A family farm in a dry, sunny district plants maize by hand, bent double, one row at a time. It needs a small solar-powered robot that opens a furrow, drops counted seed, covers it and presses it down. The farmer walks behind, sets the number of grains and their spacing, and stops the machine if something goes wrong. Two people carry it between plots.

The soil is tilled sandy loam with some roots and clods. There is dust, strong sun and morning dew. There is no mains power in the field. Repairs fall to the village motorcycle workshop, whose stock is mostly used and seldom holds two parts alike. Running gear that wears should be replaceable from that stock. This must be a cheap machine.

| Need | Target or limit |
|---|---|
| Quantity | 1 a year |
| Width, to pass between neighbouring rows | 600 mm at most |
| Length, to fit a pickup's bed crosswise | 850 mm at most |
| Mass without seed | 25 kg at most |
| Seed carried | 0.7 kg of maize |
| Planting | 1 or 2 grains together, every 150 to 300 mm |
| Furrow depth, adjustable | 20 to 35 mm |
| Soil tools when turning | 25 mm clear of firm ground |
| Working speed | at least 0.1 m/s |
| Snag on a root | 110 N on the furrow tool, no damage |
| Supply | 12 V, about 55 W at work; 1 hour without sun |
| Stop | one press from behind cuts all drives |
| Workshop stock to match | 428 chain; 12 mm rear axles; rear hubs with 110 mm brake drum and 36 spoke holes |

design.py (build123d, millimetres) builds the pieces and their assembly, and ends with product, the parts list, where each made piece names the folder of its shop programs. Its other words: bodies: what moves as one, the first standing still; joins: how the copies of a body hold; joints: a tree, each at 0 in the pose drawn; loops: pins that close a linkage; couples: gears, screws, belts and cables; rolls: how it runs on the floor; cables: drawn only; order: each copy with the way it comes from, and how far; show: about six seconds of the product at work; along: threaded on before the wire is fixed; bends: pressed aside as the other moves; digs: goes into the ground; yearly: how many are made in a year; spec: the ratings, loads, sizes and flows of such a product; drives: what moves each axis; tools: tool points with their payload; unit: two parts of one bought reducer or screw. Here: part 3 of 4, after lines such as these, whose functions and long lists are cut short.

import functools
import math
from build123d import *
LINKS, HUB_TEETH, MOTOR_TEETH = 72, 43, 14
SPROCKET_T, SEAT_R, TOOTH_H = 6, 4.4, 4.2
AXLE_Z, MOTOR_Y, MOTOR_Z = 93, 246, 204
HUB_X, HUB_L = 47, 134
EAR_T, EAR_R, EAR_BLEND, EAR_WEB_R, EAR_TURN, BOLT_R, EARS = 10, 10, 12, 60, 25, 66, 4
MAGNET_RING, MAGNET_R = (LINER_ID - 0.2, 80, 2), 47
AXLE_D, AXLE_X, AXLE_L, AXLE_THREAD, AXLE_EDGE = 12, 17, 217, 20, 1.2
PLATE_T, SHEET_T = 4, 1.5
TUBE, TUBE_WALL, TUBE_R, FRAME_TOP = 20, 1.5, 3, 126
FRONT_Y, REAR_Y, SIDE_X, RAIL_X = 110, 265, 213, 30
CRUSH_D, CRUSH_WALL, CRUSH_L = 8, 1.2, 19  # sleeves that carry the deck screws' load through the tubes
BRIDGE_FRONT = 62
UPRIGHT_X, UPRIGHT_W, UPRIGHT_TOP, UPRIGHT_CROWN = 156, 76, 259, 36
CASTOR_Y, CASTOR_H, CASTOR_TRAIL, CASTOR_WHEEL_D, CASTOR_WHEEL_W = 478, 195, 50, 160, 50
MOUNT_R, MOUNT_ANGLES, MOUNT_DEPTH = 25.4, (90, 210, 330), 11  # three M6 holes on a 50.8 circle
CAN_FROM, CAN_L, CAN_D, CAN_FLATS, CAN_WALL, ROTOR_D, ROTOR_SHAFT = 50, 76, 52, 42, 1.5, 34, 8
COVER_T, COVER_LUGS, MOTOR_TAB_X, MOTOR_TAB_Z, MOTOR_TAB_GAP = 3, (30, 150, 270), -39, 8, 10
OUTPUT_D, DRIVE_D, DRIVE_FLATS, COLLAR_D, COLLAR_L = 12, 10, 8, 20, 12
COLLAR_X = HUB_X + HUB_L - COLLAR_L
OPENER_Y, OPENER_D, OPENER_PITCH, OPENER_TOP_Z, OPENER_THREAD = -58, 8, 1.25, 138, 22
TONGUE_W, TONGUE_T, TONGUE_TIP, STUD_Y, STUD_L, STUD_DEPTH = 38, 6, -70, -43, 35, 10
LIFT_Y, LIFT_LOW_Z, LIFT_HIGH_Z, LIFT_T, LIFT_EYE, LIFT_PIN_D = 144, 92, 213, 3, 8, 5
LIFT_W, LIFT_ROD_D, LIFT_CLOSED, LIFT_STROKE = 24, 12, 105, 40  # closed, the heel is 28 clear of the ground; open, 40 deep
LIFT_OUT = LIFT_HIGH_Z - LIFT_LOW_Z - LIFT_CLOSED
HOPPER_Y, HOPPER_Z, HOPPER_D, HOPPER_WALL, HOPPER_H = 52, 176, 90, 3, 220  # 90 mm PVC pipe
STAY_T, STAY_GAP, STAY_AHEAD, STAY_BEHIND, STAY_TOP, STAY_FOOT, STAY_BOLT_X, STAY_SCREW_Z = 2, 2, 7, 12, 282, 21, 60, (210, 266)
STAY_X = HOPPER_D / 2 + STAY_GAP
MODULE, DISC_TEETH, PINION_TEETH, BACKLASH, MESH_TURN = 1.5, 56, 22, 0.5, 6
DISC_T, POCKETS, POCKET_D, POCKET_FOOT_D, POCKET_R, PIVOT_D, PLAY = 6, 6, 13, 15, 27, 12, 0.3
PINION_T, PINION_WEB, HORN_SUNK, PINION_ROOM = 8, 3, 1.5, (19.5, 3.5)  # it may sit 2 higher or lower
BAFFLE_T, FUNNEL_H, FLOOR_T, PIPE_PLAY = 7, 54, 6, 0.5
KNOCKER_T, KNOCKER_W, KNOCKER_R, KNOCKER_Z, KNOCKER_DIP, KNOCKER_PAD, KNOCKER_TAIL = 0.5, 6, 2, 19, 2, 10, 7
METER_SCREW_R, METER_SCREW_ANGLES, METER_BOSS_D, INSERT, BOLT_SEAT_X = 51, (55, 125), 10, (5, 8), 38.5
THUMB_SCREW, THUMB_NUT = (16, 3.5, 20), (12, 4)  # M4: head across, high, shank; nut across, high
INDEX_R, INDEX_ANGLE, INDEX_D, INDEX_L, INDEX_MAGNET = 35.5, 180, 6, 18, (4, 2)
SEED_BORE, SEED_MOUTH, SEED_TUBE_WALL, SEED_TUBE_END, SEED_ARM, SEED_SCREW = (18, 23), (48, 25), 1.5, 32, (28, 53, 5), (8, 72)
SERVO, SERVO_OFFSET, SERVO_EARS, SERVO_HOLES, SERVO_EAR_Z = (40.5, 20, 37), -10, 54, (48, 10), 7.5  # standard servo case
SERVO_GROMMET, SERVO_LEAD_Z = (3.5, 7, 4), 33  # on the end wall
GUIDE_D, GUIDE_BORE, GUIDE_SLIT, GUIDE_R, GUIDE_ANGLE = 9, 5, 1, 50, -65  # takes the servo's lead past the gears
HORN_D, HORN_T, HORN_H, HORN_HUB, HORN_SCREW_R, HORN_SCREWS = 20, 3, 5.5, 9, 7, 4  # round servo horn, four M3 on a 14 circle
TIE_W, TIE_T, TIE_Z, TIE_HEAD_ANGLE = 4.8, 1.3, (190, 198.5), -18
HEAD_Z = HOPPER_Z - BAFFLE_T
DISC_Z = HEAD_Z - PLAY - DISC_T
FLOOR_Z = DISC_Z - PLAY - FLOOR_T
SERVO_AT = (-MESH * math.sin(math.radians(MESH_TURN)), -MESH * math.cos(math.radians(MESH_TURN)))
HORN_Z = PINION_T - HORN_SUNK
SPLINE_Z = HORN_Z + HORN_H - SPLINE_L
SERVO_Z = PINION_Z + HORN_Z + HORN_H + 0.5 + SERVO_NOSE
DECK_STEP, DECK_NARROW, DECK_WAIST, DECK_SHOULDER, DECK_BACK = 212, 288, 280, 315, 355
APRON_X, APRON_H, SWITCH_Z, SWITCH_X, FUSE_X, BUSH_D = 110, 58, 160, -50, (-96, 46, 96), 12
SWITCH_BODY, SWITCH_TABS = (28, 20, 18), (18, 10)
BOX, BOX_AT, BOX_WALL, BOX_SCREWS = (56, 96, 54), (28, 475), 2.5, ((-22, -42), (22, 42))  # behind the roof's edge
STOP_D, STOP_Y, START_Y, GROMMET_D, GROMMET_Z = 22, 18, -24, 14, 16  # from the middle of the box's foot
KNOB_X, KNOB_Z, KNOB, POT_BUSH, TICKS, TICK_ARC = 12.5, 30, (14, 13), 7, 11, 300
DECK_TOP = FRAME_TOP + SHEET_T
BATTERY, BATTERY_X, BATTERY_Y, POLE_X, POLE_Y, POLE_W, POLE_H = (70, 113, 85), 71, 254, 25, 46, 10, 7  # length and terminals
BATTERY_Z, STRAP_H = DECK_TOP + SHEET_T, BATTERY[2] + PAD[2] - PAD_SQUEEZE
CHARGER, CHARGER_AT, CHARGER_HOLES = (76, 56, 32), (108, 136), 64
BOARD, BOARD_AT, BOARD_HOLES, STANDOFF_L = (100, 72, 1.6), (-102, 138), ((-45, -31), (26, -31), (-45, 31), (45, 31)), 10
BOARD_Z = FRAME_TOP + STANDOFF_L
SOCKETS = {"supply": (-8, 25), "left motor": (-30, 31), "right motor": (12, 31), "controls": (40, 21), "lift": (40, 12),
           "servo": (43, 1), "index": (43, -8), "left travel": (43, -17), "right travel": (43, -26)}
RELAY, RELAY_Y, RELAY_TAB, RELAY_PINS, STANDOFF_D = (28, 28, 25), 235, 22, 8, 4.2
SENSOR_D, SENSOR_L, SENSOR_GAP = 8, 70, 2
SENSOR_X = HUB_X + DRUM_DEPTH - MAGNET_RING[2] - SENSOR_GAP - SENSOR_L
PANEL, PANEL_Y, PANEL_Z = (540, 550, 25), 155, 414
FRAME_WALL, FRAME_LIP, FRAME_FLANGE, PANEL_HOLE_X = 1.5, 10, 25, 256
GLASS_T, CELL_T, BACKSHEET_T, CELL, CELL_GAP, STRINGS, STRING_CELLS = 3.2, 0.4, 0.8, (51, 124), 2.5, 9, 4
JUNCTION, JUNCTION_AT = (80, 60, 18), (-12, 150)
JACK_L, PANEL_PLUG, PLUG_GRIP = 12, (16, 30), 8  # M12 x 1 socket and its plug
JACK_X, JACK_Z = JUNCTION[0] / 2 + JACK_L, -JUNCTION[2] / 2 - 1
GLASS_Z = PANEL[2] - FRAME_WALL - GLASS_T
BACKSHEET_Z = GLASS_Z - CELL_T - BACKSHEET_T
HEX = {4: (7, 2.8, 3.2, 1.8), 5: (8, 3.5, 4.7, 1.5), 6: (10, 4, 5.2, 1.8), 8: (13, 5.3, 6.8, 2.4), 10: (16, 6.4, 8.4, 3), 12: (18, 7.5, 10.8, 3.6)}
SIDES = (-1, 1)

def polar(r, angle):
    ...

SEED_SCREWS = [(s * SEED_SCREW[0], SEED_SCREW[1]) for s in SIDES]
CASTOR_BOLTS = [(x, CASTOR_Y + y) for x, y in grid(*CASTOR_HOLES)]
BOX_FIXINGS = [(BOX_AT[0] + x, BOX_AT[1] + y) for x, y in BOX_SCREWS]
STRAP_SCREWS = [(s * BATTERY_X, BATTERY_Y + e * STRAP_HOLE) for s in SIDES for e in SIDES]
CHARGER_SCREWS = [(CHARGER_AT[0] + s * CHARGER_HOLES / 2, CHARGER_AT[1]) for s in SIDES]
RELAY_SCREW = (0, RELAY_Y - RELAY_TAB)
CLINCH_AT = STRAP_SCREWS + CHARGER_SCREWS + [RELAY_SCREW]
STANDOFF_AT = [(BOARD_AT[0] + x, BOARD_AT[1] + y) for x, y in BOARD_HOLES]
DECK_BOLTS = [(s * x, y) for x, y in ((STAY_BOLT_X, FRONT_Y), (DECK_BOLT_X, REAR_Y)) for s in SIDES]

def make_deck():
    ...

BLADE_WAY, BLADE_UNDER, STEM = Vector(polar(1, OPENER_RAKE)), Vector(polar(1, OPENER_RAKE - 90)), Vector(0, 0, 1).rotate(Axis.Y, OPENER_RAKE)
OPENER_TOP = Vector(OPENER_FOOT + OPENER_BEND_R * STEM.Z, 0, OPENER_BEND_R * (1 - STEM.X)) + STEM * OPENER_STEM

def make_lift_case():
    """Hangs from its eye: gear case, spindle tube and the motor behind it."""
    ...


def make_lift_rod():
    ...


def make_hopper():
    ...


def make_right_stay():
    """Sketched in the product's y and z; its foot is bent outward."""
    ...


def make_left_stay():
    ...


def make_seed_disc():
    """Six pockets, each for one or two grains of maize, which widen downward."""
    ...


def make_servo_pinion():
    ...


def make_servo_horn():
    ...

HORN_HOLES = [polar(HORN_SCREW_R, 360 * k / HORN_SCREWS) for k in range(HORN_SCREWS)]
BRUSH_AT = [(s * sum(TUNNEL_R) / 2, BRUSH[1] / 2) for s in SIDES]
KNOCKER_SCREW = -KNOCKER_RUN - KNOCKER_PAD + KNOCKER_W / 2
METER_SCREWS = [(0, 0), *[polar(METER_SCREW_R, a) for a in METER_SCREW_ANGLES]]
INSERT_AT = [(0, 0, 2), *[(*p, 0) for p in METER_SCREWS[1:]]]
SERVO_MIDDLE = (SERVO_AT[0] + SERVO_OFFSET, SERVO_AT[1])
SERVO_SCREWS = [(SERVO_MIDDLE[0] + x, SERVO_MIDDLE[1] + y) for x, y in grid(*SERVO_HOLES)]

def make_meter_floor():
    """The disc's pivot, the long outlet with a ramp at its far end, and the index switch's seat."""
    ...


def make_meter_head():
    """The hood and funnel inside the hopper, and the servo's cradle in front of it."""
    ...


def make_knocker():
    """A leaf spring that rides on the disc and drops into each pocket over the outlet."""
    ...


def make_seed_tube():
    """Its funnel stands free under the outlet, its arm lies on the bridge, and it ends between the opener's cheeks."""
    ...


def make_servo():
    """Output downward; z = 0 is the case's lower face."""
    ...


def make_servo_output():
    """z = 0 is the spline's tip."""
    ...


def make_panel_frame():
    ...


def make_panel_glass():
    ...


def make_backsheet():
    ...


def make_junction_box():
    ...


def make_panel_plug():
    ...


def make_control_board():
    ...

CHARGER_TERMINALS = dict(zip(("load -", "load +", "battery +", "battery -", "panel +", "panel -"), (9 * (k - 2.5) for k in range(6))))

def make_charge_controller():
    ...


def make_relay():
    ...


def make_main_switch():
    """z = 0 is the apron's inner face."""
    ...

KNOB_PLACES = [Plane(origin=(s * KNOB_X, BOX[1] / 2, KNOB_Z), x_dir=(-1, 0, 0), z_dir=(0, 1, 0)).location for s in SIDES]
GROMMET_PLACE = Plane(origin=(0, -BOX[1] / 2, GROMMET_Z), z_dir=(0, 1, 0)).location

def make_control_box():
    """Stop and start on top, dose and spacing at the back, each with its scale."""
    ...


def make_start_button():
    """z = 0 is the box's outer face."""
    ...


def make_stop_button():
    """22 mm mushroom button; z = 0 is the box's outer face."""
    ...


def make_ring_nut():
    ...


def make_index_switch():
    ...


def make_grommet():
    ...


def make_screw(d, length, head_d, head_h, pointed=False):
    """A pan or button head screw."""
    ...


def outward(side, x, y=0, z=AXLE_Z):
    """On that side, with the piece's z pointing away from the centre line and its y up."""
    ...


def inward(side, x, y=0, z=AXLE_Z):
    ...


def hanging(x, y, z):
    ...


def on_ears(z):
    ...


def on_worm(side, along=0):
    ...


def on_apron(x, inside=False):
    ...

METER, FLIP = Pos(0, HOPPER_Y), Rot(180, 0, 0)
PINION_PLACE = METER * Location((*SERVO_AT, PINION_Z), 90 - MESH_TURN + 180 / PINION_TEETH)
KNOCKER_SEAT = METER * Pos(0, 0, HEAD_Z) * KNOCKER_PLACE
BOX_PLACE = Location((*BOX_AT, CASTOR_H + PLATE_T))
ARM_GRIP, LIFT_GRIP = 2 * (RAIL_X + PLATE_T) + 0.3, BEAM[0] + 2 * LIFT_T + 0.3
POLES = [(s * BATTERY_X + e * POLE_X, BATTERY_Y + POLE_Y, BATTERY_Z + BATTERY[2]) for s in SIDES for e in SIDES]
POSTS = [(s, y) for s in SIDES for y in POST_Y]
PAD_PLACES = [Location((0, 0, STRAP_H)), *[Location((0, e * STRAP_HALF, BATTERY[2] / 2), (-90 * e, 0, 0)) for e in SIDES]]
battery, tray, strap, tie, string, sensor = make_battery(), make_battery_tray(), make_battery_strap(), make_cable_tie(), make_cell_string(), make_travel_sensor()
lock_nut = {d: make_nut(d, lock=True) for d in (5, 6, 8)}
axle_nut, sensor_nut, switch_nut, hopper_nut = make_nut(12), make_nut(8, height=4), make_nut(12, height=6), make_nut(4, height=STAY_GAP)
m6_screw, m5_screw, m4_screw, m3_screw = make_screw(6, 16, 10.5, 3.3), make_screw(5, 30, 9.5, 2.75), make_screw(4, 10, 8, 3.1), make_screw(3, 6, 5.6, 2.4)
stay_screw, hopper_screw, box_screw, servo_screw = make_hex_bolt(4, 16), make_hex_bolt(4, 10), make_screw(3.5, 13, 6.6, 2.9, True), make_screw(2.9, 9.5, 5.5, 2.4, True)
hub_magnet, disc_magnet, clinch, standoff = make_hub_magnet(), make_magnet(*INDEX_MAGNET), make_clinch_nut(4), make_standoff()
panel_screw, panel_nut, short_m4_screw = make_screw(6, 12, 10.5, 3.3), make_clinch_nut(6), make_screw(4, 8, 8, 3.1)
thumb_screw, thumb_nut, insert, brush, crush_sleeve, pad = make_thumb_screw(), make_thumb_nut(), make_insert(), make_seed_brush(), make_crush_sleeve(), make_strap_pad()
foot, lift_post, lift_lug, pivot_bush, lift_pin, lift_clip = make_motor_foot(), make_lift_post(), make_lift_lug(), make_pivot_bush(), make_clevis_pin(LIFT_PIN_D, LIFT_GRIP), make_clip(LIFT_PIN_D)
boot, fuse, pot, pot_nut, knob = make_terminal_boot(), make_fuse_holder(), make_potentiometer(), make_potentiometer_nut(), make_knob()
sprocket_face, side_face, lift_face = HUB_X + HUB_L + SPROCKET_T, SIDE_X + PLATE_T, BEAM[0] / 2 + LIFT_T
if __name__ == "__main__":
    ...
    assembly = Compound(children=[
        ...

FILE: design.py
        Location((0, LIFT_Y, LIFT_HIGH_Z)) * make_lift_case(),  # Lift case-1
        Location((0, LIFT_Y, LIFT_LOW_Z)) * make_lift_rod(),  # Lift rod-1
        *[outward(-1, lift_face, LIFT_Y, z) * lift_pin for z in (LIFT_LOW_Z, LIFT_HIGH_Z)],  # Lift pin
        *[outward(1, LIFT_GRIP - lift_face, LIFT_Y, z) * Rot(0, 0, 180) * lift_clip for z in (LIFT_LOW_Z, LIFT_HIGH_Z)],  # Lift clip
        METER * make_seed_tube(),  # Seed tube-1
        *[Location((x, y, FRAME_TOP + SEED_ARM[2])) * m4_screw for x, y in SEED_SCREWS],  # Seed tube screw

        METER * Pos(0, 0, HOPPER_Z) * make_hopper(),  # Hopper-1
        Plane.YZ.offset(-STAY_X).location * make_left_stay(),  # Left stay-1
        Plane.YZ.offset(STAY_X).location * make_right_stay(),  # Right stay-1
        *[inward(s, BOLT_SEAT_X, HOPPER_Y, STAY_SCREW_Z[0]) * stay_screw for s in SIDES],  # Stay screw
        *[inward(s, math.sqrt((HOPPER_D / 2 - HOPPER_WALL)**2 - (HEX[4][0] / 2)**2), HOPPER_Y, STAY_SCREW_Z[1]) * Rot(0, 0, 90) * hopper_screw for s in SIDES],  # Hopper screw
        *[outward(s, HOPPER_D / 2, HOPPER_Y, z) * hopper_nut for s in SIDES for z in STAY_SCREW_Z],  # Hopper nut
        *[outward(s, STAY_X + STAY_T, HOPPER_Y, STAY_SCREW_Z[0]) * thumb_nut for s in SIDES],  # Thumb nut
        METER * Pos(0, 0, HEAD_Z) * make_meter_head(),  # Meter head-1
        *[METER * hanging(x, y, HEAD_Z + z) * insert for x, y, z in INSERT_AT],  # Meter insert
        *[METER * Pos(x, y, DISC_Z + DISC_T) * brush for x, y in BRUSH_AT],  # Seed brush
        KNOCKER_SEAT * make_knocker(),  # Knocker-1
        KNOCKER_SEAT * hanging(KNOCKER_SCREW, 0, -KNOCKER_T) * make_screw(2.2, 6.5, 4.2, 1.8, True),  # Knocker screw-1
        METER * Pos(0, 0, DISC_Z) * make_seed_disc(),  # Seed disc-1
        *[METER * Pos(*polar(INDEX_R, 360 * k / POCKETS), DISC_Z) * disc_magnet for k in range(POCKETS)],  # Disc magnet
        METER * Pos(0, 0, FLOOR_Z) * make_meter_floor(),  # Meter floor-1
        *[METER * hanging(x, y, FLOOR_Z) * thumb_screw for x, y in METER_SCREWS],  # Meter screw
        METER * Pos(*polar(INDEX_R, INDEX_ANGLE), FLOOR_Z + FLOOR_T - 1) * make_index_switch(),  # Index switch-1
        METER * Pos(*SERVO_AT, SERVO_Z) * make_servo(),  # Servo-1
        PINION_PLACE * Pos(0, 0, SPLINE_Z) * make_servo_output(),  # Servo output-1
        PINION_PLACE * Pos(0, 0, HORN_Z) * make_servo_horn(),  # Servo horn-1
        PINION_PLACE * hanging(0, 0, HORN_Z) * m3_screw,  # Horn screw-1
        PINION_PLACE * make_servo_pinion(),  # Servo pinion-1
        *[PINION_PLACE * hanging(x, y, HORN_Z - PINION_WEB) * m3_screw for x, y in HORN_HOLES],  # Pinion screw
        *[METER * hanging(x, y, SERVO_Z + SERVO_EAR_Z) * servo_screw for x, y in SERVO_SCREWS],  # Servo screw
        *[METER * Pos(0, 0, z) * tie for z in TIE_Z],  # Cable tie

        Location((0, 0, FRAME_TOP)) * make_deck(),  # Deck-1
        *[Location((x, y, DECK_TOP + STAY_T * (y == FRONT_Y))) * m5_screw for x, y in DECK_BOLTS],  # Deck screw
        *[hanging(x, y, FRAME_TOP - TUBE_WALL) * crush_sleeve for x, y in DECK_BOLTS],  # Crush sleeve
        *[hanging(x, y, FRAME_TOP - TUBE_WALL - CRUSH_L) * lock_nut[5] for x, y in DECK_BOLTS],  # Deck nut
        *[hanging(x, y, FRAME_TOP) * clinch for x, y in CLINCH_AT],  # Clinch nut
        *[Location((x, y, FRAME_TOP)) * standoff for x, y in STANDOFF_AT],  # Standoff
        Location((*BOARD_AT, BOARD_Z)) * make_control_board(),  # Control board-1
        *[Location((x, y, BOARD_Z + BOARD[2])) * m3_screw for x, y in STANDOFF_AT],  # Board screw
        *[Location((s * BATTERY_X, BATTERY_Y, DECK_TOP)) * tray for s in SIDES],  # Battery tray
        *[Location((s * BATTERY_X, BATTERY_Y, BATTERY_Z)) * battery for s in SIDES],  # Battery
        *[Location(p) * boot for p in POLES],  # Terminal boot
        *[Location((s * BATTERY_X, BATTERY_Y, BATTERY_Z)) * strap for s in SIDES],  # Battery strap
        *[Location((s * BATTERY_X, BATTERY_Y, BATTERY_Z)) * place * pad for s in SIDES for place in PAD_PLACES],  # Strap pad
        *[Location((x, y, BATTERY_Z + SHEET_T)) * short_m4_screw for x, y in STRAP_SCREWS],  # Strap screw
        Location((*CHARGER_AT, DECK_TOP)) * make_charge_controller(),  # Charge controller-1
        *[Location((x, y, DECK_TOP + 4)) * short_m4_screw for x, y in CHARGER_SCREWS],  # Controller screw
        Location((0, RELAY_Y, DECK_TOP)) * make_relay(),  # Relay-1
        Location((*RELAY_SCREW, DECK_TOP + 3)) * short_m4_screw,  # Relay screw-1
        on_apron(SWITCH_X, inside=True) * make_main_switch(),  # Main switch-1
        *[on_apron(x) * fuse for x in FUSE_X[:2]],  # Fuse holder
        on_apron(FUSE_X[2]) * fuse,  # Charge fuse holder-1
        *[place * switch_nut for place in (on_apron(SWITCH_X), *[on_apron(x, inside=True) * FLIP for x in FUSE_X], BOX_PLACE * hanging(0, START_Y, BOX[2] - BOX_WALL))],  # Switch nut

        BOX_PLACE * make_control_box(),  # Control box-1
        *[hanging(x, y, CASTOR_H) * box_screw for x, y in BOX_FIXINGS],  # Box screw
        BOX_PLACE * GROMMET_PLACE * make_grommet(),  # Grommet-1
        BOX_PLACE * Pos(0, STOP_Y, BOX[2]) * make_stop_button(),  # Stop button-1
        BOX_PLACE * hanging(0, STOP_Y, BOX[2] - BOX_WALL) * make_ring_nut(),  # Ring nut-1
        BOX_PLACE * Pos(0, START_Y, BOX[2]) * make_start_button(),  # Start button-1
        *[BOX_PLACE * place * pot for place in KNOB_PLACES],  # Potentiometer
        *[BOX_PLACE * place * pot_nut for place in KNOB_PLACES],  # Potentiometer nut
        *[BOX_PLACE * place * Pos(0, 0, 1) * knob for place in KNOB_PLACES],  # Knob

        Location((0, PANEL_Y, PANEL_Z)) * make_panel_frame(),  # Panel frame-1
        Location((0, PANEL_Y, PANEL_Z + GLASS_Z)) * make_panel_glass(),  # Panel glass-1
        *[Location(((k - (STRINGS - 1) / 2) * (CELL[0] + CELL_GAP), PANEL_Y, PANEL_Z + GLASS_Z - CELL_T)) * string for k in range(STRINGS)],  # Cell string
        Location((0, PANEL_Y, PANEL_Z + BACKSHEET_Z)) * make_backsheet(),  # Backsheet-1
        Location((*JUNCTION_AT, PANEL_Z + BACKSHEET_Z)) * make_junction_box(),  # Junction box-1
        outward(1, JUNCTION_AT[0] + JACK_X - PLUG_GRIP, JUNCTION_AT[1], PANEL_Z + BACKSHEET_Z + JACK_Z) * make_panel_plug(),  # Panel plug-1
        *[hanging(s * PANEL_HOLE_X, y, PANEL_Z - PLATE_T) * panel_screw for s, y in POSTS],  # Panel screw
        *[Location((s * PANEL_HOLE_X, y, PANEL_Z + FRAME_WALL)) * panel_nut for s, y in POSTS],  # Panel nut
    ])


# ---------------------------------------------------------------- product

def copies(name, first, last=None):
    """Name-1 to Name-first, or Name-first to Name-last."""
    return [f"{name}-{k}" for k in (range(1, first + 1) if last is None else range(first, last + 1))]


def share(name, n, each):
    """The copies of one side: n is 1 for the left and 2 for the right."""
    return copies(name, (n - 1) * each + 1, n * each)


def made(name, material, finish, **more):
    return {name: {"folder": name.lower().replace(" ", "_"), "material": material, "finish": finish, **more}}


def bought(what, *names, **more):
    return {name: {"bought": what, **more} for name in names}


def thread(d, pitch, start, end, male=True):
    return {"male": male, "d": d, "pitch": pitch, "from": list(start), "to": list(end)}


def put(names, way, travel):
    return {"put": [names] if isinstance(names, str) else names, "from": list(way), "travel": travel}


def lead(d, finish, *corners, free=0, starts_on="frame"):
    """A cable along straight runs between corners, each rounded to 3.3 diameters; the first free corners hang in one bow."""
    points = [Vector(c) for c in corners]
    runs = [b - a for a, b in zip(points, points[1:])]
    through = [(points[0], runs[0])]
    for k, (corner, before, after) in enumerate(zip(points[1:], runs, runs[1:])):
        cut = 0.48 * min(before.length, after.length) if k < free else 3.3 * d * math.tan(math.radians(before.get_angle(after)) / 2)
        through += [(corner - before.normalized() * cut, before), (corner + after.normalized() * cut, after)]
    through.append((points[-1], runs[-1]))
    return {"d": d, "finish": finish, "through": [["frame" if k else starts_on, [round(v, 2) for v in p], [round(v, 3) for v in w.normalized()]] for k, (p, w) in enumerate(through)]}


STEEL, LIGHT_SHEET, RUST, NYLON = "mild steel S235", "aluminium 5052-H32", "#46302a paint", "#1d1d1d plastic"
GEARMOTOR = "wiper motor 12 V 50 W with worm gearbox 60:1, 40 rpm"
SOLAR = "solar panel 35 W 18 V, 540 x 550 x 25"
CASTOR = "swivel castor 160 x 50, foam tyre, 50 kg"
LIFT = "linear actuator 12 V 12 W, 40 stroke, 300 N, 5 mm/s, self-locking, with limit switches and potentiometer"
SERVO_UNIT = "continuous-rotation servo MG996R 5 V, 0.9 N m"
BEARING = "ball bearing 6301-2RS 12x37x12"

MOUNT_THREADS = [thread(6, 1, (*polar(MOUNT_R, a), 0), (*polar(MOUNT_R, a), -MOUNT_DEPTH), False) for a in MOUNT_ANGLES]
SHAFT_END = COLLAR_X - UPRIGHT_X + COLLAR_L + SPROCKET_T
ABOVE, BELOW, AHEAD, BEHIND = (0, 0, 1), (0, 0, -1), (0, -1, 0), (0, 1, 0)
HANDS = ((1, -1, "left"), (2, 1, "right"))
CHAIN_RATIO, METER_RATIO = HUB_TEETH / MOTOR_TEETH, DISC_TEETH / PINION_TEETH
LIFT_RANGE, LIFT_WORK = [-LIFT_OUT, LIFT_STROKE - LIFT_OUT], 18  # at 18 the shoe is 30 deep
DRAUGHT = 110  # newtons on the point when it snags and the treads slip; about 40 in tilled sand
FRAME_PIECES = ("Front tube", "Rear tube", "Tube plug", "Inner rail", "Motor foot", "Motor upright", "Lift post", "Bridge", "Tail tube", "Castor plate", "Side member", "Post", "Panel lug")
ARM_PIECES = ("Opener beam", "Pivot boss", "Lift lug", "Coverer", "Left cheek", "Right cheek", "Shin")

PIECES = {
    **made("Hub", "aluminium A356", "aluminium"),
    **made("Drum liner", "cast iron", "blackened steel"),
    **made("Hub sprocket", "steel C45", "blackened steel"),
    **made("Motor sprocket", "steel C45", "blackened steel"),
    **made("Sprocket collar", "free-cutting steel 11SMnPb30", "blackened steel"),
    **made("Axle", "steel C45", "zinc steel", threads=[thread(12, 1.75, (0, 0, 0), (0, 0, AXLE_THREAD)), thread(12, 1.75, (0, 0, AXLE_L), (0, 0, AXLE_L - AXLE_THREAD))]),
    **made("Inner spacer", "free-cutting steel 11SMnPb30", "blackened steel"),
    **made("Bearing sleeve", "free-cutting steel 11SMnPb30", "blackened steel"),
    **made("Outer spacer", "free-cutting steel 11SMnPb30", "zinc steel"),
    **{k: v for name in FRAME_PIECES + ARM_PIECES for k, v in made(name, STEEL, RUST).items()},
    **made("Tongue", STEEL, RUST, threads=[thread(OPENER_D, OPENER_PITCH, (0, OPENER_Y, 0), (0, OPENER_Y, TONGUE_T), False)]),
    **made("Opener", "alloy steel 42CrMo4", "#6b554c paint", threads=[thread(OPENER_D, OPENER_PITCH, OPENER_TOP, OPENER_TOP - STEM * OPENER_THREAD)]),
    **made("Deck", LIGHT_SHEET, "#8a7a5c paint"),
    **made("Battery tray", LIGHT_SHEET, "black paint"),
    **made("Battery strap", LIGHT_SHEET, "#6e241c paint"),
    **made("Left stay", STEEL, "zinc steel"),
    **made("Right stay", STEEL, "zinc steel"),
    **made("Crush sleeve", STEEL, "zinc steel"),
    **made("Hopper", "PVC", "#0b7ea6 paint"),
    **made("Knocker", "stainless spring steel 301", "stainless steel", flexible=True),
    **{k: v for name in ("Meter head", "Meter floor", "Seed disc", "Servo pinion", "Seed tube", "Control box") for k, v in made(name, "PA12", NYLON).items()},
    **made("Control board", "FR4", "green plastic"),
    **bought("roller chain 428, 72 links with clip link", "Chain", material="steel", finish="#70655c paint", grams=590),
    **bought(BEARING, "Bearing outer ring", material="steel", finish="steel", grams=45),
    **bought(BEARING, "Bearing inner ring", material="steel", finish="steel", grams=15),
    **bought("radial lip seal 20x37x7 NBR", "Lip seal", material="rubber NBR", finish="black rubber", grams=7),
    **bought(GEARMOTOR, "Left gear head", "Right gear head", material="aluminium", finish="#55564c paint", grams=260, threads=MOUNT_THREADS),
    **bought(GEARMOTOR, "Gear cover", material="steel", finish="#3a3a34 paint", grams=50),
    **bought(GEARMOTOR, "Output shaft", material="steel", finish="steel", grams=95, threads=[thread(8, 1.25, (0, 0, SHAFT_END + 12), (0, 0, SHAFT_END))]),
    **bought(GEARMOTOR, "Armature", material="steel", finish="copper", grams=370),
    **bought(GEARMOTOR, "Motor can", material="steel", finish="#4a4434 paint", grams=170),
    **bought(GEARMOTOR, "Field magnet", material="ferrite", finish="dark grey plastic", grams=55),
    **bought(GEARMOTOR, "Brush plate", material="bakelite", finish="brown plastic", grams=15),
    **bought(CASTOR, "Castor top", "Castor fork", material="steel", finish="zinc steel", grams=280),
    **bought(CASTOR, "Castor wheel", material="PP", finish="black rubber", grams=340),
    **bought(LIFT, "Lift case", material="aluminium", finish="black paint", grams=120),
    **bought(LIFT, "Lift rod", material="aluminium", finish="aluminium", grams=20),
    **bought("flanged polymer plain bush 10x12x10", "Pivot bush", material="acetal (POM)", finish="dark grey plastic", grams=1),
    **bought("grooved clevis pin 10 x 73", "Pivot pin", material="steel", finish="zinc steel", grams=49),
    **bought("grooved clevis pin 5 x 34", "Lift pin", material="steel", finish="zinc steel", grams=6),
    **bought(SERVO_UNIT, "Servo", material="ABS", finish="#33332f plastic", grams=50),
    **bought(SERVO_UNIT, "Servo output", material="brass", finish="brass", grams=5, threads=[thread(3, 0.5, (0, 0, 0), (0, 0, 7), False)]),
    **bought("round servo horn 25T, 20 across", "Servo horn", material="aluminium", finish="aluminium", grams=3, threads=[thread(3, 0.5, (*p, 0), (*p, HORN_T), False) for p in HORN_HOLES]),
    **bought("self-adhesive EPDM foam strip 14 x 70 x 6", "Strap pad", material="foam", finish="black rubber", grams=1),
    **bought("nylon strip brush 26 x 22", "Seed brush", material="PA6", finish="white plastic", grams=1),
    **bought("cable tie 4.8 x 370", "Cable tie", material="PA6", finish="#c9cfcc plastic", grams=2, flexible=True),
    **bought(SOLAR, "Panel frame", material="aluminium", finish="#cdd3d3 paint", grams=560),
    **bought(SOLAR, "Panel glass", material="glass", finish="clear", grams=2300),
    **bought(SOLAR, "Cell string", material="silicon", finish="#6c7078 plastic", grams=12),
    **bought(SOLAR, "Backsheet", material="PET", finish="white plastic", grams=260),
    **bought(SOLAR, "Junction box", material="PC", finish="black plastic", grams=50, threads=[thread(BUSH_D, 1, (JACK_X, 0, JACK_Z), (JACK_X - JACK_L, 0, JACK_Z))]),
    **bought("two-pole screw-lock plug M12x1, 4 A", "Panel plug", material="PA6", finish="black plastic", grams=10, threads=[thread(BUSH_D, 1, (0, 0, 0), (0, 0, PLUG_GRIP), False)]),
    **bought("sealed lead-acid motorcycle battery 12 V 4 Ah, 113 x 70 x 85", "Battery", material="ABS", finish="#7c1812 plastic", grams=1300),
    **bought("insulating cap for a battery post", "Terminal boot", material="rubber", finish="black rubber", grams=1),
    **bought("solar charge controller 12 V 10 A, its load output off under 11.1 V", "Charge controller", material="ABS", finish="black plastic", grams=110),
    **bought("automotive relay 12 V 30 A with coil diode", "Relay", material="PA6", finish="black plastic", grams=35),
    **bought("two-pole toggle switch 12 V 25 A", "Main switch", material="bakelite", finish="black plastic", grams=25, threads=[thread(BUSH_D, 1, (0, 0, 11), (0, 0, 0))]),
    **{name: {"bought": f"panel fuse holder 6 x 30 with {amps} A fuse", "material": "bakelite", "finish": "black plastic", "grams": 12, "threads": [thread(BUSH_D, 1, (0, 0, -12), (0, 0, 0))]}
       for name, amps in (("Fuse holder", 10), ("Charge fuse holder", 5))},
    **bought("sealed push button 12 mm with guard ring, 1 NO, 24 V 1 A", "Start button", material="PA6", finish="green plastic", grams=6, threads=[thread(BUSH_D, 1, (0, 0, -11), (0, 0, 0))]),
    **bought("sealed potentiometer 16 mm, 10k, knurled 6 mm shaft", "Potentiometer", material="steel", finish="zinc steel", grams=7, threads=[thread(POT_BUSH, 0.75, (0, 0, 4), (0, 0, -BOX_WALL))]),
    **bought("thin nut M7x0.75", "Potentiometer nut", material="steel", finish="zinc steel", grams=1, threads=[thread(POT_BUSH, 0.75, (0, 0, 0), (0, 0, 2), False)]),
    **bought("push-on pointer knob 14 across", "Knob", material="ABS", finish="dark grey plastic", grams=1),
    **bought("latching emergency stop button 22 mm, 1 NC, 24 V 5 A", "Stop button", material="PA6", finish="red plastic", grams=35, threads=[thread(STOP_D, 1, (0, 0, -14), (0, 0, 0))]),
    **bought("ring nut M22x1", "Ring nut", material="PA6", finish="black plastic", grams=2, threads=[thread(STOP_D, 1, (0, 0, 0), (0, 0, 6), False)]),
    **bought("latching Hall sensor M8x1 x 70, 5 V, side lead", "Travel sensor", material="brass", finish="nickel", grams=22, threads=[thread(SENSOR_D, 1, (0, 0, 0), (0, 0, SENSOR_L))]),
    **bought("Hall sensor in 6 mm barrel, 5 V", "Index switch", material="ABS", finish="black plastic", grams=2),
    **bought("rubber grommet 14 x 10", "Grommet", material="rubber", finish="black rubber", grams=1),
    **bought("rubber magnet ring 110 x 80 x 2, 48 poles", "Hub magnet", material="ferrite", finish="dark grey plastic", grams=33),
    **bought("knurled thumb screw M4x20, head 16 x 3.5", "Meter screw", material="steel", finish="zinc steel", grams=7, threads=[thread(4, 0.7, (0, 0, 0), (0, 0, -THUMB_SCREW[2]))]),
    **bought("knurled thumb nut M4, 12 x 4", "Thumb nut", material="steel", finish="zinc steel", grams=3, threads=[thread(4, 0.7, (0, 0, 0), (0, 0, THUMB_NUT[1]), False)]),
    **bought("MAGNET 4x2", "Disc magnet"),
    **bought("ISO4017 M10x20", "Frame bolt", finish=RUST),
    **bought("ISO4017 M8x30", "Sprocket bolt"),
    **bought("ISO4017 M6x16", "Motor bolt"),
    **bought("ISO4017 M6x12", "Upright bolt"),
    **bought("ISO4017 M4x16", "Stay screw"),
    **bought("ISO4017 M4x10", "Hopper screw"),
    **bought("ISO10642 M4x12", "Blade screw"),
    **bought("ROD M5x35", "Tongue stud"),
    **bought("ISO7380 M6x16", "Castor screw"),
    **bought("ISO7380 M6x12", "Panel screw"),
    **bought("ISO7380 M5x30", "Deck screw"),
    **bought("ISO7045 M4x10", "Seed tube screw"),
    **bought("ISO7045 M4x8", "Strap screw", "Controller screw", "Relay screw"),
    **bought("ISO7045 M3x6", "Board screw", "Horn screw", "Pinion screw"),
    **bought("TAPPING 3.5x13", "Box screw"),
    **bought("TAPPING 2.2x6.5", "Knocker screw"),
    **bought("TAPPING 2.9x9.5", "Servo screw"),
    **bought("ISO4032 M12", "Axle nut", finish="#5a382e paint"),
    **bought("ISO4032 M8", "Opener nut"),
    **bought("ISO4035 M8x1", "Sensor nut"),
    **bought("ISO4035 M12x1", "Switch nut"),
    **bought("ISO7040 M8", "Shaft nut", "Sprocket nut"),
    **bought("ISO7040 M6", "Castor nut"),
    **bought("ISO7040 M5", "Deck nut", "Tongue nut"),
    **bought("ISO4035 M4", "Hopper nut"),
    **bought("ISO7089 M12", "Axle washer", finish=RUST),
    **bought("ISO7089 M10", "Frame washer", finish=RUST),
    **bought("ISO7089 M8", "Sprocket washer", "Shaft washer"),
    **bought("ISO7089 M6", "Motor washer", "Upright washer"),
    **bought("DIN6799 8", "Pivot clip"),
    **bought("DIN6799 4", "Lift clip"),
    **bought("INSERT M4x8", "Meter insert"),
    **bought("CLINCH M4", "Clinch nut"),
    **bought("CLINCH M6", "Panel nut"),
    **bought("STANDOFF M3x10", "Standoff"),
}


def side_bodies(n, hand):
    return {
        f"{hand} hub": [f"Hub-{n}", f"Drum liner-{n}", f"Lip seal-{n}", f"Hub sprocket-{n}", f"Hub magnet-{n}", *share("Bearing outer ring", n, 2),
                        *share("Sprocket bolt", n, EARS), *share("Sprocket washer", n, EARS), *share("Sprocket nut", n, EARS)],
        f"{hand} output": [f"{name}-{n}" for name in ("Output shaft", "Sprocket collar", "Motor sprocket", "Shaft washer", "Shaft nut")],
        f"{hand} armature": [f"Armature-{n}"],
    }


def side_joins(n):
    """The frame and the opener's arm are MIG welded."""
    return [
        *[[f"Inner rail-{n}", other, "weld"] for other in ("Front tube-1", "Rear tube-1", "Bridge-1")],
        [f"Motor foot-{n}", "Rear tube-1", "weld"], [f"Lift post-{n}", "Front tube-1", "weld"], [f"Lift lug-{n}", "Opener beam-1", "weld"], [f"Pivot bush-{n}", "Pivot boss-1", "press"],
        *[[plug, tube, "weld"] for plug, tube in zip(share("Tube plug", n, 2), ("Front tube-1", "Rear tube-1"))],
        *[[post, f"Side member-{n}", "weld"] for post in share("Post", n, 2)],
        *[[lug, post, "weld"] for lug, post in zip(share("Panel lug", n, 2), share("Post", n, 2))],
        *[[part, f"Hub-{n}", "press"] for part in (f"Drum liner-{n}", f"Lip seal-{n}", *share("Bearing outer ring", n, 2))],
        [f"Hub magnet-{n}", f"Hub-{n}", "glue"],
    ]


def side_joints(side, hand):
    return [
        {"name": f"{hand} hub", "type": "hinge", "on": "frame", "moves": f"{hand} hub", "at": [side * (HUB_X + HUB_L / 2), 0, AXLE_Z], "axis": [1, 0, 0]},
        {"name": f"{hand} output", "type": "hinge", "on": "frame", "moves": f"{hand} output", "at": [side * UPRIGHT_X, MOTOR_Y, MOTOR_Z], "axis": [1, 0, 0]},
        {"name": f"{hand} armature", "type": "hinge", "on": "frame", "moves": f"{hand} armature", "at": list(on_worm(side, CAN_FROM).position), "axis": [0, 1, 0]},
    ]


def hub_steps(n, side, hand):
    out, inside = (side, 0, 0), (-side, 0, 0)
    bearing = lambda k: [f"Bearing outer ring-{k}", f"Bearing inner ring-{k}"]
    return [
        {"group": f"{hand} hub unit", "steps": [
            {"put": [f"Hub-{n}"]}, put(f"Drum liner-{n}", inside, 50), put(f"Hub magnet-{n}", inside, 55),
            put(bearing(2 * n - 1), inside, 65), put(f"Bearing sleeve-{n}", out, 90), put(bearing(2 * n), out, 25), put(f"Lip seal-{n}", out, 12),
            put(f"Hub sprocket-{n}", out, 12), put(share("Sprocket bolt", n, EARS), out, 35),
            *[{"put": [copy], "path": [[-side * 15, 0, 0], [0, ear.position.Y / 2, (ear.position.Z - AXLE_Z) / 2]]}
              for name in ("Sprocket washer", "Sprocket nut") for copy, ear in zip(share(name, n, EARS), on_ears(HUB_L)[(n - 1) * EARS:])]]},
        {"group": f"{hand} sensor unit", "steps": [{"put": [f"Travel sensor-{n}"]}, *[put(nut, out, SENSOR_L) for nut in share("Sensor nut", n, 2)]]},
        put(f"@{hand} sensor unit", BELOW, 25),
        put(f"Axle-{n}", out, 25), put(f"Axle nut-{2 * n - 1}", inside, 15),
        put(f"Inner spacer-{n}", out, 205), put(f"@{hand} hub unit", out, 190), put(f"Outer spacer-{n}", out, 60),
    ]


def drive_steps(n, side, hand):
    out, inside = (side, 0, 0), (-side, 0, 0)
    motor = [f"{hand.capitalize()} gear head-1", *[f"{name}-{n}" for name in ("Gear cover", "Output shaft", "Armature", "Motor can", "Brush plate")], *share("Field magnet", n, 2)]
    return [
        {"group": f"{hand} motor unit", "steps": [{"put": [f"Motor upright-{n}"]}, put(motor, inside, 44), put(share("Motor washer", n, 3), out, 10), put(share("Motor bolt", n, 3), out, 20),
                                                  *[put(f"{name}-{n}", out, 35) for name in ("Sprocket collar", "Motor sprocket", "Shaft washer", "Shaft nut")]]},
        put(f"@{hand} motor unit", ABOVE, 60), put(share("Upright washer", n, 2), out, 10), put(share("Upright bolt", n, 2), out, 16),
        {"put": [f"Chain-{n}"], "in_place": "threaded"},
        {"group": f"{hand} side frame", "steps": [{"put": [f"Side member-{n}"]}, put(share("Post", n, 2), inside, 15), put(share("Panel lug", n, 2), ABOVE, 15)]},
        put(f"@{hand} side frame", out, 40), put([*share("Frame washer", n, 2), f"Axle washer-{n}"], out, 20), put([*share("Frame bolt", n, 2), f"Axle nut-{2 * n}"], out, 25),
    ]


LEFT, RIGHT = (-1, 0, 0), (1, 0, 0)
CHEEKS = ("Left cheek-1", "Right cheek-1")
ORDER = [
    {"group": "chassis", "steps": [
        {"put": copies("Inner rail", 2)}, put(["Front tube-1", "Rear tube-1"], ABOVE, 30), put("Bridge-1", ABOVE, 20), put([*copies("Motor foot", 2), *copies("Lift post", 2)], ABOVE, 25),
        put("Tail tube-1", BEHIND, 20), put("Castor plate-1", ABOVE, 20), put(share("Tube plug", 1, 2), LEFT, 20), put(share("Tube plug", 2, 2), RIGHT, 20)]},
    {"put": ["@chassis"]},
    *[step for hand in HANDS for step in hub_steps(*hand)],
    {"group": "arm", "steps": [
        {"group": "shoe", "steps": [{"put": ["Shin-1"]}, put(CHEEKS[0], LEFT, 15), put(CHEEKS[1], RIGHT, 15)]},
        {"put": ["Opener beam-1"]}, put("Pivot boss-1", BEHIND, 15), put(copies("Lift lug", 2), ABOVE, 15), put("Coverer-1", BELOW, 15), put("@shoe", AHEAD, 40),
        put("Pivot bush-1", LEFT, 15), put("Pivot bush-2", RIGHT, 15), put("Tongue stud-1", ABOVE, 15),
        {"group": "tine", "steps": [{"put": ["Opener-1"]}, put("Tongue-1", ABOVE, 22), put("Opener nut-1", ABOVE, 16)]},
        put("@tine", ABOVE, 130), put("Blade screw-1", (0, -BLADE_UNDER.X, -BLADE_UNDER.Y), 16), put("Tongue nut-1", ABOVE, 22),
        put(["Lift case-1", "Lift rod-1"], ABOVE, 20), put("Lift pin-1", LEFT, 38), put("Lift clip-1", AHEAD, 10)]},
    put("@arm", BELOW, 170), put("Pivot pin-1", LEFT, 76), put("Pivot clip-1", AHEAD, 16), put("Lift pin-2", LEFT, 38), put("Lift clip-2", AHEAD, 10),
    put(["Castor top-1", "Castor fork-1", "Castor wheel-1"], BELOW, 20), put(copies("Castor screw", 4), ABOVE, 20),
    *[{"put": [nut], "path": [[0, 0, -10], [x, 0, 0]]} for nut, (x, _) in zip(copies("Castor nut", 4), CASTOR_BOLTS)],
    put("Seed tube-1", ABOVE, 110), put(copies("Seed tube screw", 2), ABOVE, 14),
    {"group": "deck unit", "steps": [
        {"put": ["Deck-1"]}, put(copies("Clinch nut", len(CLINCH_AT)), BELOW, 8), put(copies("Standoff", 4), BELOW, 15),
        put("Main switch-1", AHEAD, 35), put("Switch nut-1", BEHIND, 30), put([*copies("Fuse holder", 2), "Charge fuse holder-1"], BEHIND, 45), put(copies("Switch nut", 2, 4), AHEAD, 40)]},
    put("@deck unit", ABOVE, 140), put(["Left stay-1", "Right stay-1"], ABOVE, 20),
    put(copies("Deck screw", 4), ABOVE, 35), put(copies("Crush sleeve", 4), BELOW, 30), put(copies("Deck nut", 4), BELOW, 12),
    *[step for hand in HANDS for step in drive_steps(*hand)],
    put(["Control board-1", "Charge controller-1", "Relay-1", *copies("Battery tray", 2)], ABOVE, 40),
    put([*copies("Board screw", 4), *copies("Controller screw", 2), "Relay screw-1"], ABOVE, 45),
    {"group": "controls", "steps": [
        {"put": ["Control box-1"]}, put("Grommet-1", AHEAD, 10), put(copies("Potentiometer", 2), AHEAD, 18), put(copies("Potentiometer nut", 2), BEHIND, 15), put(copies("Knob", 2), BEHIND, 15),
        put(["Stop button-1", "Start button-1"], ABOVE, 45), put(["Ring nut-1", "Switch nut-5"], BELOW, 55)]},
    put("@controls", ABOVE, 15), put(copies("Box screw", 2), BELOW, 16),
    *[{"group": f"{hand} strap", "steps": [{"put": [f"Battery strap-{n}"]}, put(share("Strap pad", n, len(PAD_PLACES)), RIGHT, 20)]} for n, _, hand in HANDS],
    put(copies("Battery", 2), ABOVE, 100), *[put(f"@{hand} strap", ABOVE, 100) for _, _, hand in HANDS], put(copies("Strap screw", 4), ABOVE, 20), put(copies("Terminal boot", 4), ABOVE, 12),
    {"group": "roof", "steps": [
        {"put": ["Panel frame-1", "Panel glass-1", "Backsheet-1", "Junction box-1", *copies("Cell string", STRINGS)]},
        *[{"put": share("Panel nut", n, 2), "path": [[0, 0, 2], [-s * 25, 0, 0], [0, 0, -15]]} for n, s, _ in HANDS]]},
    put("@roof", ABOVE, 30), put(copies("Panel screw", 4), BELOW, 20), {"put": ["Panel plug-1"], "path": [[12, 0, 0], [0, 0, -30], [0, 300, 0]]},
    {"group": "seed disc unit", "steps": [{"put": ["Seed disc-1"]}, put(copies("Disc magnet", POCKETS), BELOW, 8)]},
    {"group": "meter floor unit", "steps": [{"put": ["Meter floor-1"]}, put("Index switch-1", BELOW, 20)]},
    {"group": "seeder", "steps": [
        {"put": ["Meter head-1"]}, put(copies("Meter insert", 3), BELOW, 12), put([*copies("Seed brush", 2), "Knocker-1"], BELOW, 25), put("Knocker screw-1", BELOW, 28),
        put(["Servo-1", "Servo output-1"], AHEAD, 30), put(copies("Servo screw", 4), BELOW, 25),
        put("Servo horn-1", BELOW, 10), put("Horn screw-1", BELOW, 12), put("Servo pinion-1", BELOW, 10), put(copies("Pinion screw", HORN_SCREWS), BELOW, 12),
        put("Hopper-1", ABOVE, 60), *[step for n, s, _ in HANDS for step in (put([f"Stay screw-{n}", f"Hopper screw-{n}"], (-s, 0, 0), 20), put(share("Hopper nut", n, 2), (s, 0, 0), 12))],
        {"put": copies("Cable tie", 2), "in_place": "tied"},
        put("@seed disc unit", BELOW, 12), put("@meter floor unit", BELOW, 15), put(copies("Meter screw", 3), BELOW, 25)]},
    {"put": ["@seeder"], "path": [[0, -STAY_AHEAD, STAY_AHEAD], [0, -230, 0]]}, put("Thumb nut-1", LEFT, 8), put("Thumb nut-2", RIGHT, 8),
]


def pole(side, sign, dx=0, back=0):
    """On the rear face of a battery's terminal, or behind it. Plus is the left one."""
    return side * BATTERY_X - sign * POLE_X + dx, BATTERY_Y + POLE_Y + POLE_W / 2 + back, BATTERY_Z + BATTERY[2] + POLE_H / 2


def over(point, z):
    return *tuple(point)[:2], z


def to_socket(name, z, height, dx=0, dy=0):
    """The last two corners of a lead that comes down into its keyed socket on the board."""
    x, y = SOCKETS[name]
    top = (BOARD_AT[0] + x + dx, BOARD_AT[1] + y + dy, BOARD_Z + BOARD[2] + height)
    return over(top, z), top


def motor_tab(side, end):
    return side * (UPRIGHT_X + MOTOR_TAB_X - 1), MOTOR_Y + end * MOTOR_TAB_GAP / 2, MOTOR_Z + MOTOR_TAB_Z


def charger_terminal(name, back=0):
    return CHARGER_AT[0] + CHARGER_TERMINALS[name], CHARGER_AT[1] + CHARGER[1] / 2 + 4 + back, DECK_TOP + 12


def fuse_tab(k, out, edge=1):
    """The upper or lower edge of a fuse holder's tab; the battery's side is the left one."""
    return FUSE_X[k] + (3.5 if out else -3.5), DECK_BACK - 29.5, SWITCH_Z + 2.4 * edge


def switch_tab(out, row, dy=0):
    """The upper pole switches the batteries, the lower one the relay's coil."""
    return SWITCH_X + SWITCH_TABS[0] * (0.5 if out else -0.5), DECK_BACK - SHEET_T - SWITCH_BODY[2] - 4 + dy, SWITCH_Z + row * (SWITCH_TABS[1] + 6.3) / 2


def in_box(x, y, z):
    return (BOX_PLACE * Pos(x, y, z)).position


def to_box(x, z):
    """The corners of a lead that runs up the tail and through the grommet."""
    return (x, DECK_BACK, 178 + z), in_box(x, -BOX[1] / 2 - 22, GROMMET_Z + z), in_box(x, 12 - BOX[1] / 2, GROMMET_Z + z)


def to_stop(side):
    return *to_box(1.5 * side, -1.5), in_box(3 * side, -10, GROMMET_Z - 1.5), in_box(5 * side, STOP_Y - 14, BOX[2] - 34), in_box(5 * side, STOP_Y - 2.4, BOX[2] - 34)


RED, BLACK, GREY, POWER_D, CHARGE_D, SIGNAL_D, CORE_D = "#8c2018 plastic", "black rubber", "#77776f plastic", 3, 2.4, 2, 1.2
COIL_OUT, RELAY_IN, COIL_IN, RELAY_OUT = ((x, RELAY_Y + y, DECK_TOP + RELAY[2] + 11) for x, y in (polar(RELAY_PINS, 90 * k) for k in range(4)))
PANEL_LEAD, SHEATH_END = (JUNCTION_AT[0] + JACK_X - PLUG_GRIP + PANEL_PLUG[1], JUNCTION_AT[1], PANEL_Z + BACKSHEET_Z + JACK_Z), Vector(126, 186, 172)
SERVO_LEAD = (SERVO_MIDDLE[0] + SERVO[0] / 2 + SERVO_GROMMET[0], HOPPER_Y + SERVO_AT[1], SERVO_Z + SERVO_LEAD_Z)
GUIDE_AT = (METER * Pos(polar(GUIDE_R, GUIDE_ANGLE))).position
SERVO_WAY = ((14.5, *SERVO_LEAD[1:]), (14.5, SERVO_LEAD[1], 196), over(GUIDE_AT, 182), over(GUIDE_AT, 146), (32, GUIDE_AT.Y, 146), (32, 84, 146), (-41, 84, 146), (-41, 126, 146), (-41, 139, 160))
INDEX_LEAD = (-INDEX_R, HOPPER_Y, FLOOR_Z + FLOOR_T - 1 - INDEX_L)
LIFT_LEAD, CONTROLS_END = (-LIFT_W / 2, LIFT_Y + LIFT_W, LIFT_HIGH_Z - 17), to_box(0, 2)[-1]
TRAVEL_X, TRAVEL_Z = SENSOR_X + 2.5, 135

# Rails
#   panel, 18 V 2 A: plug and two-core cable of 0.75 mm2 to the charge controller, which has its own 5 A fuse from the right battery's post; 1.5 mm2
#   battery, 12 V 8 Ah, 20 A: two in parallel, each through its own 10 A fuse below its post; main switch, relay contact, XT60 socket J1 with a surge clamp; 2.5 mm2
#   relay coil, 0.15 A: from the charge controller's load output, which drops out under 11.1 V, through the main switch's second pole and the stop button; 0.75 mm2
#   5 V 3 A from converter U5 on the board: controller A1, servo, sensors and sounder; 3.3 V from A1: potentiometers and limiters
# Loads and inputs
#   left and right motor, 4 A: bridges Q1 to Q8 with drivers U1 to U4; U6 and U7 limit them to 9 A without a program and report to A0 and A1;
#     5 A resettable fuses F1 and F2; XT30 sockets J2 and J3, 2.5 mm2; there is no brake: the worms hold
#   lift, 1.5 A stalled: bridge U8, its potentiometer to A2; socket J8, five cores
#   servo, 1.5 A stalled: D9, socket J4, three cores; index switch: D10, socket J5; left and right travel sensor: D11 and D12, sockets J6 and J7, three cores each
#   start button, dose and spacing: D1, A6 and A7; socket J9, five cores to the control box; battery voltage: A3; A1 has its own gyro, and a radio for steering and stop
#   stop button: in series with the relay's coil, so it cuts all drives
# Heading, depth, dose and spacing are kept by A1's program, which is no part of this design
# Each lead ends in a plug, a spade or a ring terminal; these and most separate cores of the sheathed leads are left out
CABLES = [
    lead(4, BLACK, PANEL_LEAD, (80, 150, 420), (128, 175, 387), (156, 200, 342), (138, 190, 250), over(SHEATH_END, 228), SHEATH_END, free=3),
    *[lead(SIGNAL_D, colour, SHEATH_END + (s, 0, 0), SHEATH_END + (s, 0, -10), charger_terminal(name, 18), charger_terminal(name)) for s, name, colour in ((-1, "panel +", RED), (1, "panel -", BLACK))],
    lead(CHARGE_D, RED, fuse_tab(1, False, -1), over(fuse_tab(1, False), 142), over(fuse_tab(2, False), 142), fuse_tab(2, False, -1)),
    lead(CHARGE_D, RED, fuse_tab(2, True, -1), over(fuse_tab(2, True), 135), (111, 310, 135), (111, 198, 135), charger_terminal("battery +", 12), charger_terminal("battery +")),
    lead(CHARGE_D, BLACK, charger_terminal("battery -"), charger_terminal("battery -", 12), (111, 200, 146), (111, 317, 146), (111, 317, 190), over(pole(1, -1, 2.5, 19), 202), pole(1, -1, 2.5, 19), pole(1, -1, 2.5)),
    *[lead(POWER_D, RED, pole(s, 1, -2.5), pole(s, 1, -2.5, 20.5), fuse_tab(n - 1, False)) for n, s, _ in HANDS],
    lead(POWER_D, BLACK, pole(-1, -1, -2.5), pole(-1, -1, -2.5, 28), pole(1, -1, -2.5, 28), pole(1, -1, -2.5)),
    lead(POWER_D, RED, fuse_tab(0, True), over(fuse_tab(0, True), 182), over(switch_tab(False, 1, -2), 182), switch_tab(False, 1, -2)),
    lead(POWER_D, RED, fuse_tab(1, True), over(fuse_tab(1, True), 180), (42, 340, 198), over(switch_tab(False, 1, 2), 198), switch_tab(False, 1, 2)),
    lead(POWER_D, RED, switch_tab(True, 1), over(switch_tab(True, 1), 186), (-20, 314, 186), over(RELAY_IN, 186), RELAY_IN),
    lead(POWER_D, RED, RELAY_OUT, over(RELAY_OUT, 180), (-24, 186, 180), (-40, 142, 172), (-90, 142, 170), *to_socket("supply", 166, 12, dy=-3.6)),
    lead(POWER_D, BLACK, pole(-1, -1, 2.5), pole(-1, -1, 2.5, 20), (-26, 325, 205), (-28, 300, 195), (-28, 187, 152), (-56, 187, 162), (-110, 187, 192), *to_socket("supply", 172, 12, dy=3.6)),
    lead(SIGNAL_D, RED, charger_terminal("load +"), charger_terminal("load +", 15), (28, 183, 139.5), (28, 310, 139.5), (20, 336, 135), (-25, 336, 135), over(switch_tab(True, -1), 135), switch_tab(True, -1)),
    lead(SIGNAL_D, RED, switch_tab(False, -1), over(switch_tab(False, -1), 141), (-45, 322, 141), (-22, 318, 150), (-15, 330, 166), *to_stop(-1)),
    lead(SIGNAL_D, RED, COIL_IN, over(COIL_IN, 174), (6, 262, 172), (5, 330, 170), *to_stop(1)),
    lead(SIGNAL_D, BLACK, charger_terminal("load -"), charger_terminal("load -", 9), (22, 177, 139.5), (22, 208, 139.5), (22, 208, 176), over(COIL_OUT, 176), COIL_OUT),
    lead(POWER_D, BLACK, motor_tab(-1, -1), over(motor_tab(-1, -1), 220), (-96, 228, 228), (-76, 212, 250), (-54, 180, 236), (-54, 180, 172), (-120, 180, 168), *to_socket("left motor", 166, 9, -2.5)),
    lead(POWER_D, RED, motor_tab(-1, 1), over(motor_tab(-1, 1), 223), (-84, 212, 221), (-48, 186, 226), (-48, 176, 162), (-112, 176, 160), *to_socket("left motor", 160, 9, 2.5)),
    lead(POWER_D, RED, motor_tab(1, -1), over(motor_tab(1, -1), 243), (-18, 190, 241), (-18, 186, 168), (-40, 169, 158), *to_socket("right motor", 158, 9, 2.5)),
    lead(POWER_D, BLACK, motor_tab(1, 1), over(motor_tab(1, 1), 224), (-30, 192, 222), (-34, 180, 190), (-46, 169, 168), *to_socket("right motor", 166, 9, -2.5)),
    *[lead(CORE_D, colour, Vector(SERVO_LEAD) + (0, k, k), *[Vector(p) + (k, k, k) for p in SERVO_WAY], *to_socket("servo", 160 + 1.5 * k, 7, -2.5 * k))
      for k, colour in ((-1, "#c8702c plastic"), (0, RED), (1, "#4a2c1c plastic"))],
    lead(SIGNAL_D, "#c8b060 plastic", INDEX_LEAD, over(INDEX_LEAD, 134), (-INDEX_R, 130, 134), (-INDEX_R, 130, 156), *to_socket("index", 156, 7)),
    *[lead(SIGNAL_D, "#2c6e62 plastic", (s * TRAVEL_X, MAGNET_R + SENSOR_D / 2, AXLE_Z), (s * TRAVEL_X, BRIDGE_FRONT - 4, AXLE_Z), (s * TRAVEL_X, BRIDGE_FRONT - 4, TRAVEL_Z), (s * TRAVEL_X, turn, TRAVEL_Z),
           (x, turn + 4, TRAVEL_Z), (x, y, TRAVEL_Z), (x, y, 164 + 2 * s), *to_socket(f"{hand} travel", 164 + 2 * s, 7)) for s, hand, turn, x, y in ((-1, "left", 76, -28, 121), (1, "right", 90, -21, 112))],
    lead(POWER_D, GREY, LIFT_LEAD, (-26, *LIFT_LEAD[1:]), (-44, 152, 190), *to_socket("lift", 180, 7), starts_on="lift case"),
    lead(POWER_D, GREY, *reversed(to_socket("controls", 176, 7)), (-40, 160, 182), (-22, 200, 186), (-22, 270, 174), (0, 325, 176), *to_box(0, 2)),
    *[lead(CORE_D, RED, CONTROLS_END + (0.7 * s, 0, 0), in_box(2.5 * s, START_Y, GROMMET_Z + 2), in_box(2.5 * s, START_Y, BOX[2] - 21)) for s in SIDES],
    *[lead(SIGNAL_D, GREY, CONTROLS_END + (0.5 * s, 0, -0.5), in_box(KNOB_X * s, -16, GROMMET_Z + 2), in_box(KNOB_X * s, 24, KNOB_Z - 11.5), in_box(KNOB_X * s, BOX[1] / 2 - BOX_WALL - 3.75, KNOB_Z - 11.5)) for s in SIDES],
]

product = {
    "name": "Solar seed-planting robot",
    "yearly": 1,
    "pieces": PIECES,
    "bodies": {
        "frame": ["Front tube-1"], **side_bodies(1, "left"), **side_bodies(2, "right"),
        "seed disc": ["Seed disc-1", *copies("Disc magnet", POCKETS)],
        "pinion": ["Servo output-1", "Servo horn-1", "Horn screw-1", "Servo pinion-1", *copies("Pinion screw", HORN_SCREWS)],
        "opener": [*[f"{name}-1" for name in (*ARM_PIECES, "Opener", "Blade screw", "Tongue", "Opener nut", "Tongue stud", "Tongue nut", "Lift pin", "Lift clip")], "Lift lug-2", *copies("Pivot bush", 2)],
        "lift case": ["Lift case-1"], "lift rod": ["Lift rod-1"],
        "castor fork": ["Castor fork-1"], "castor wheel": ["Castor wheel-1"],
    },
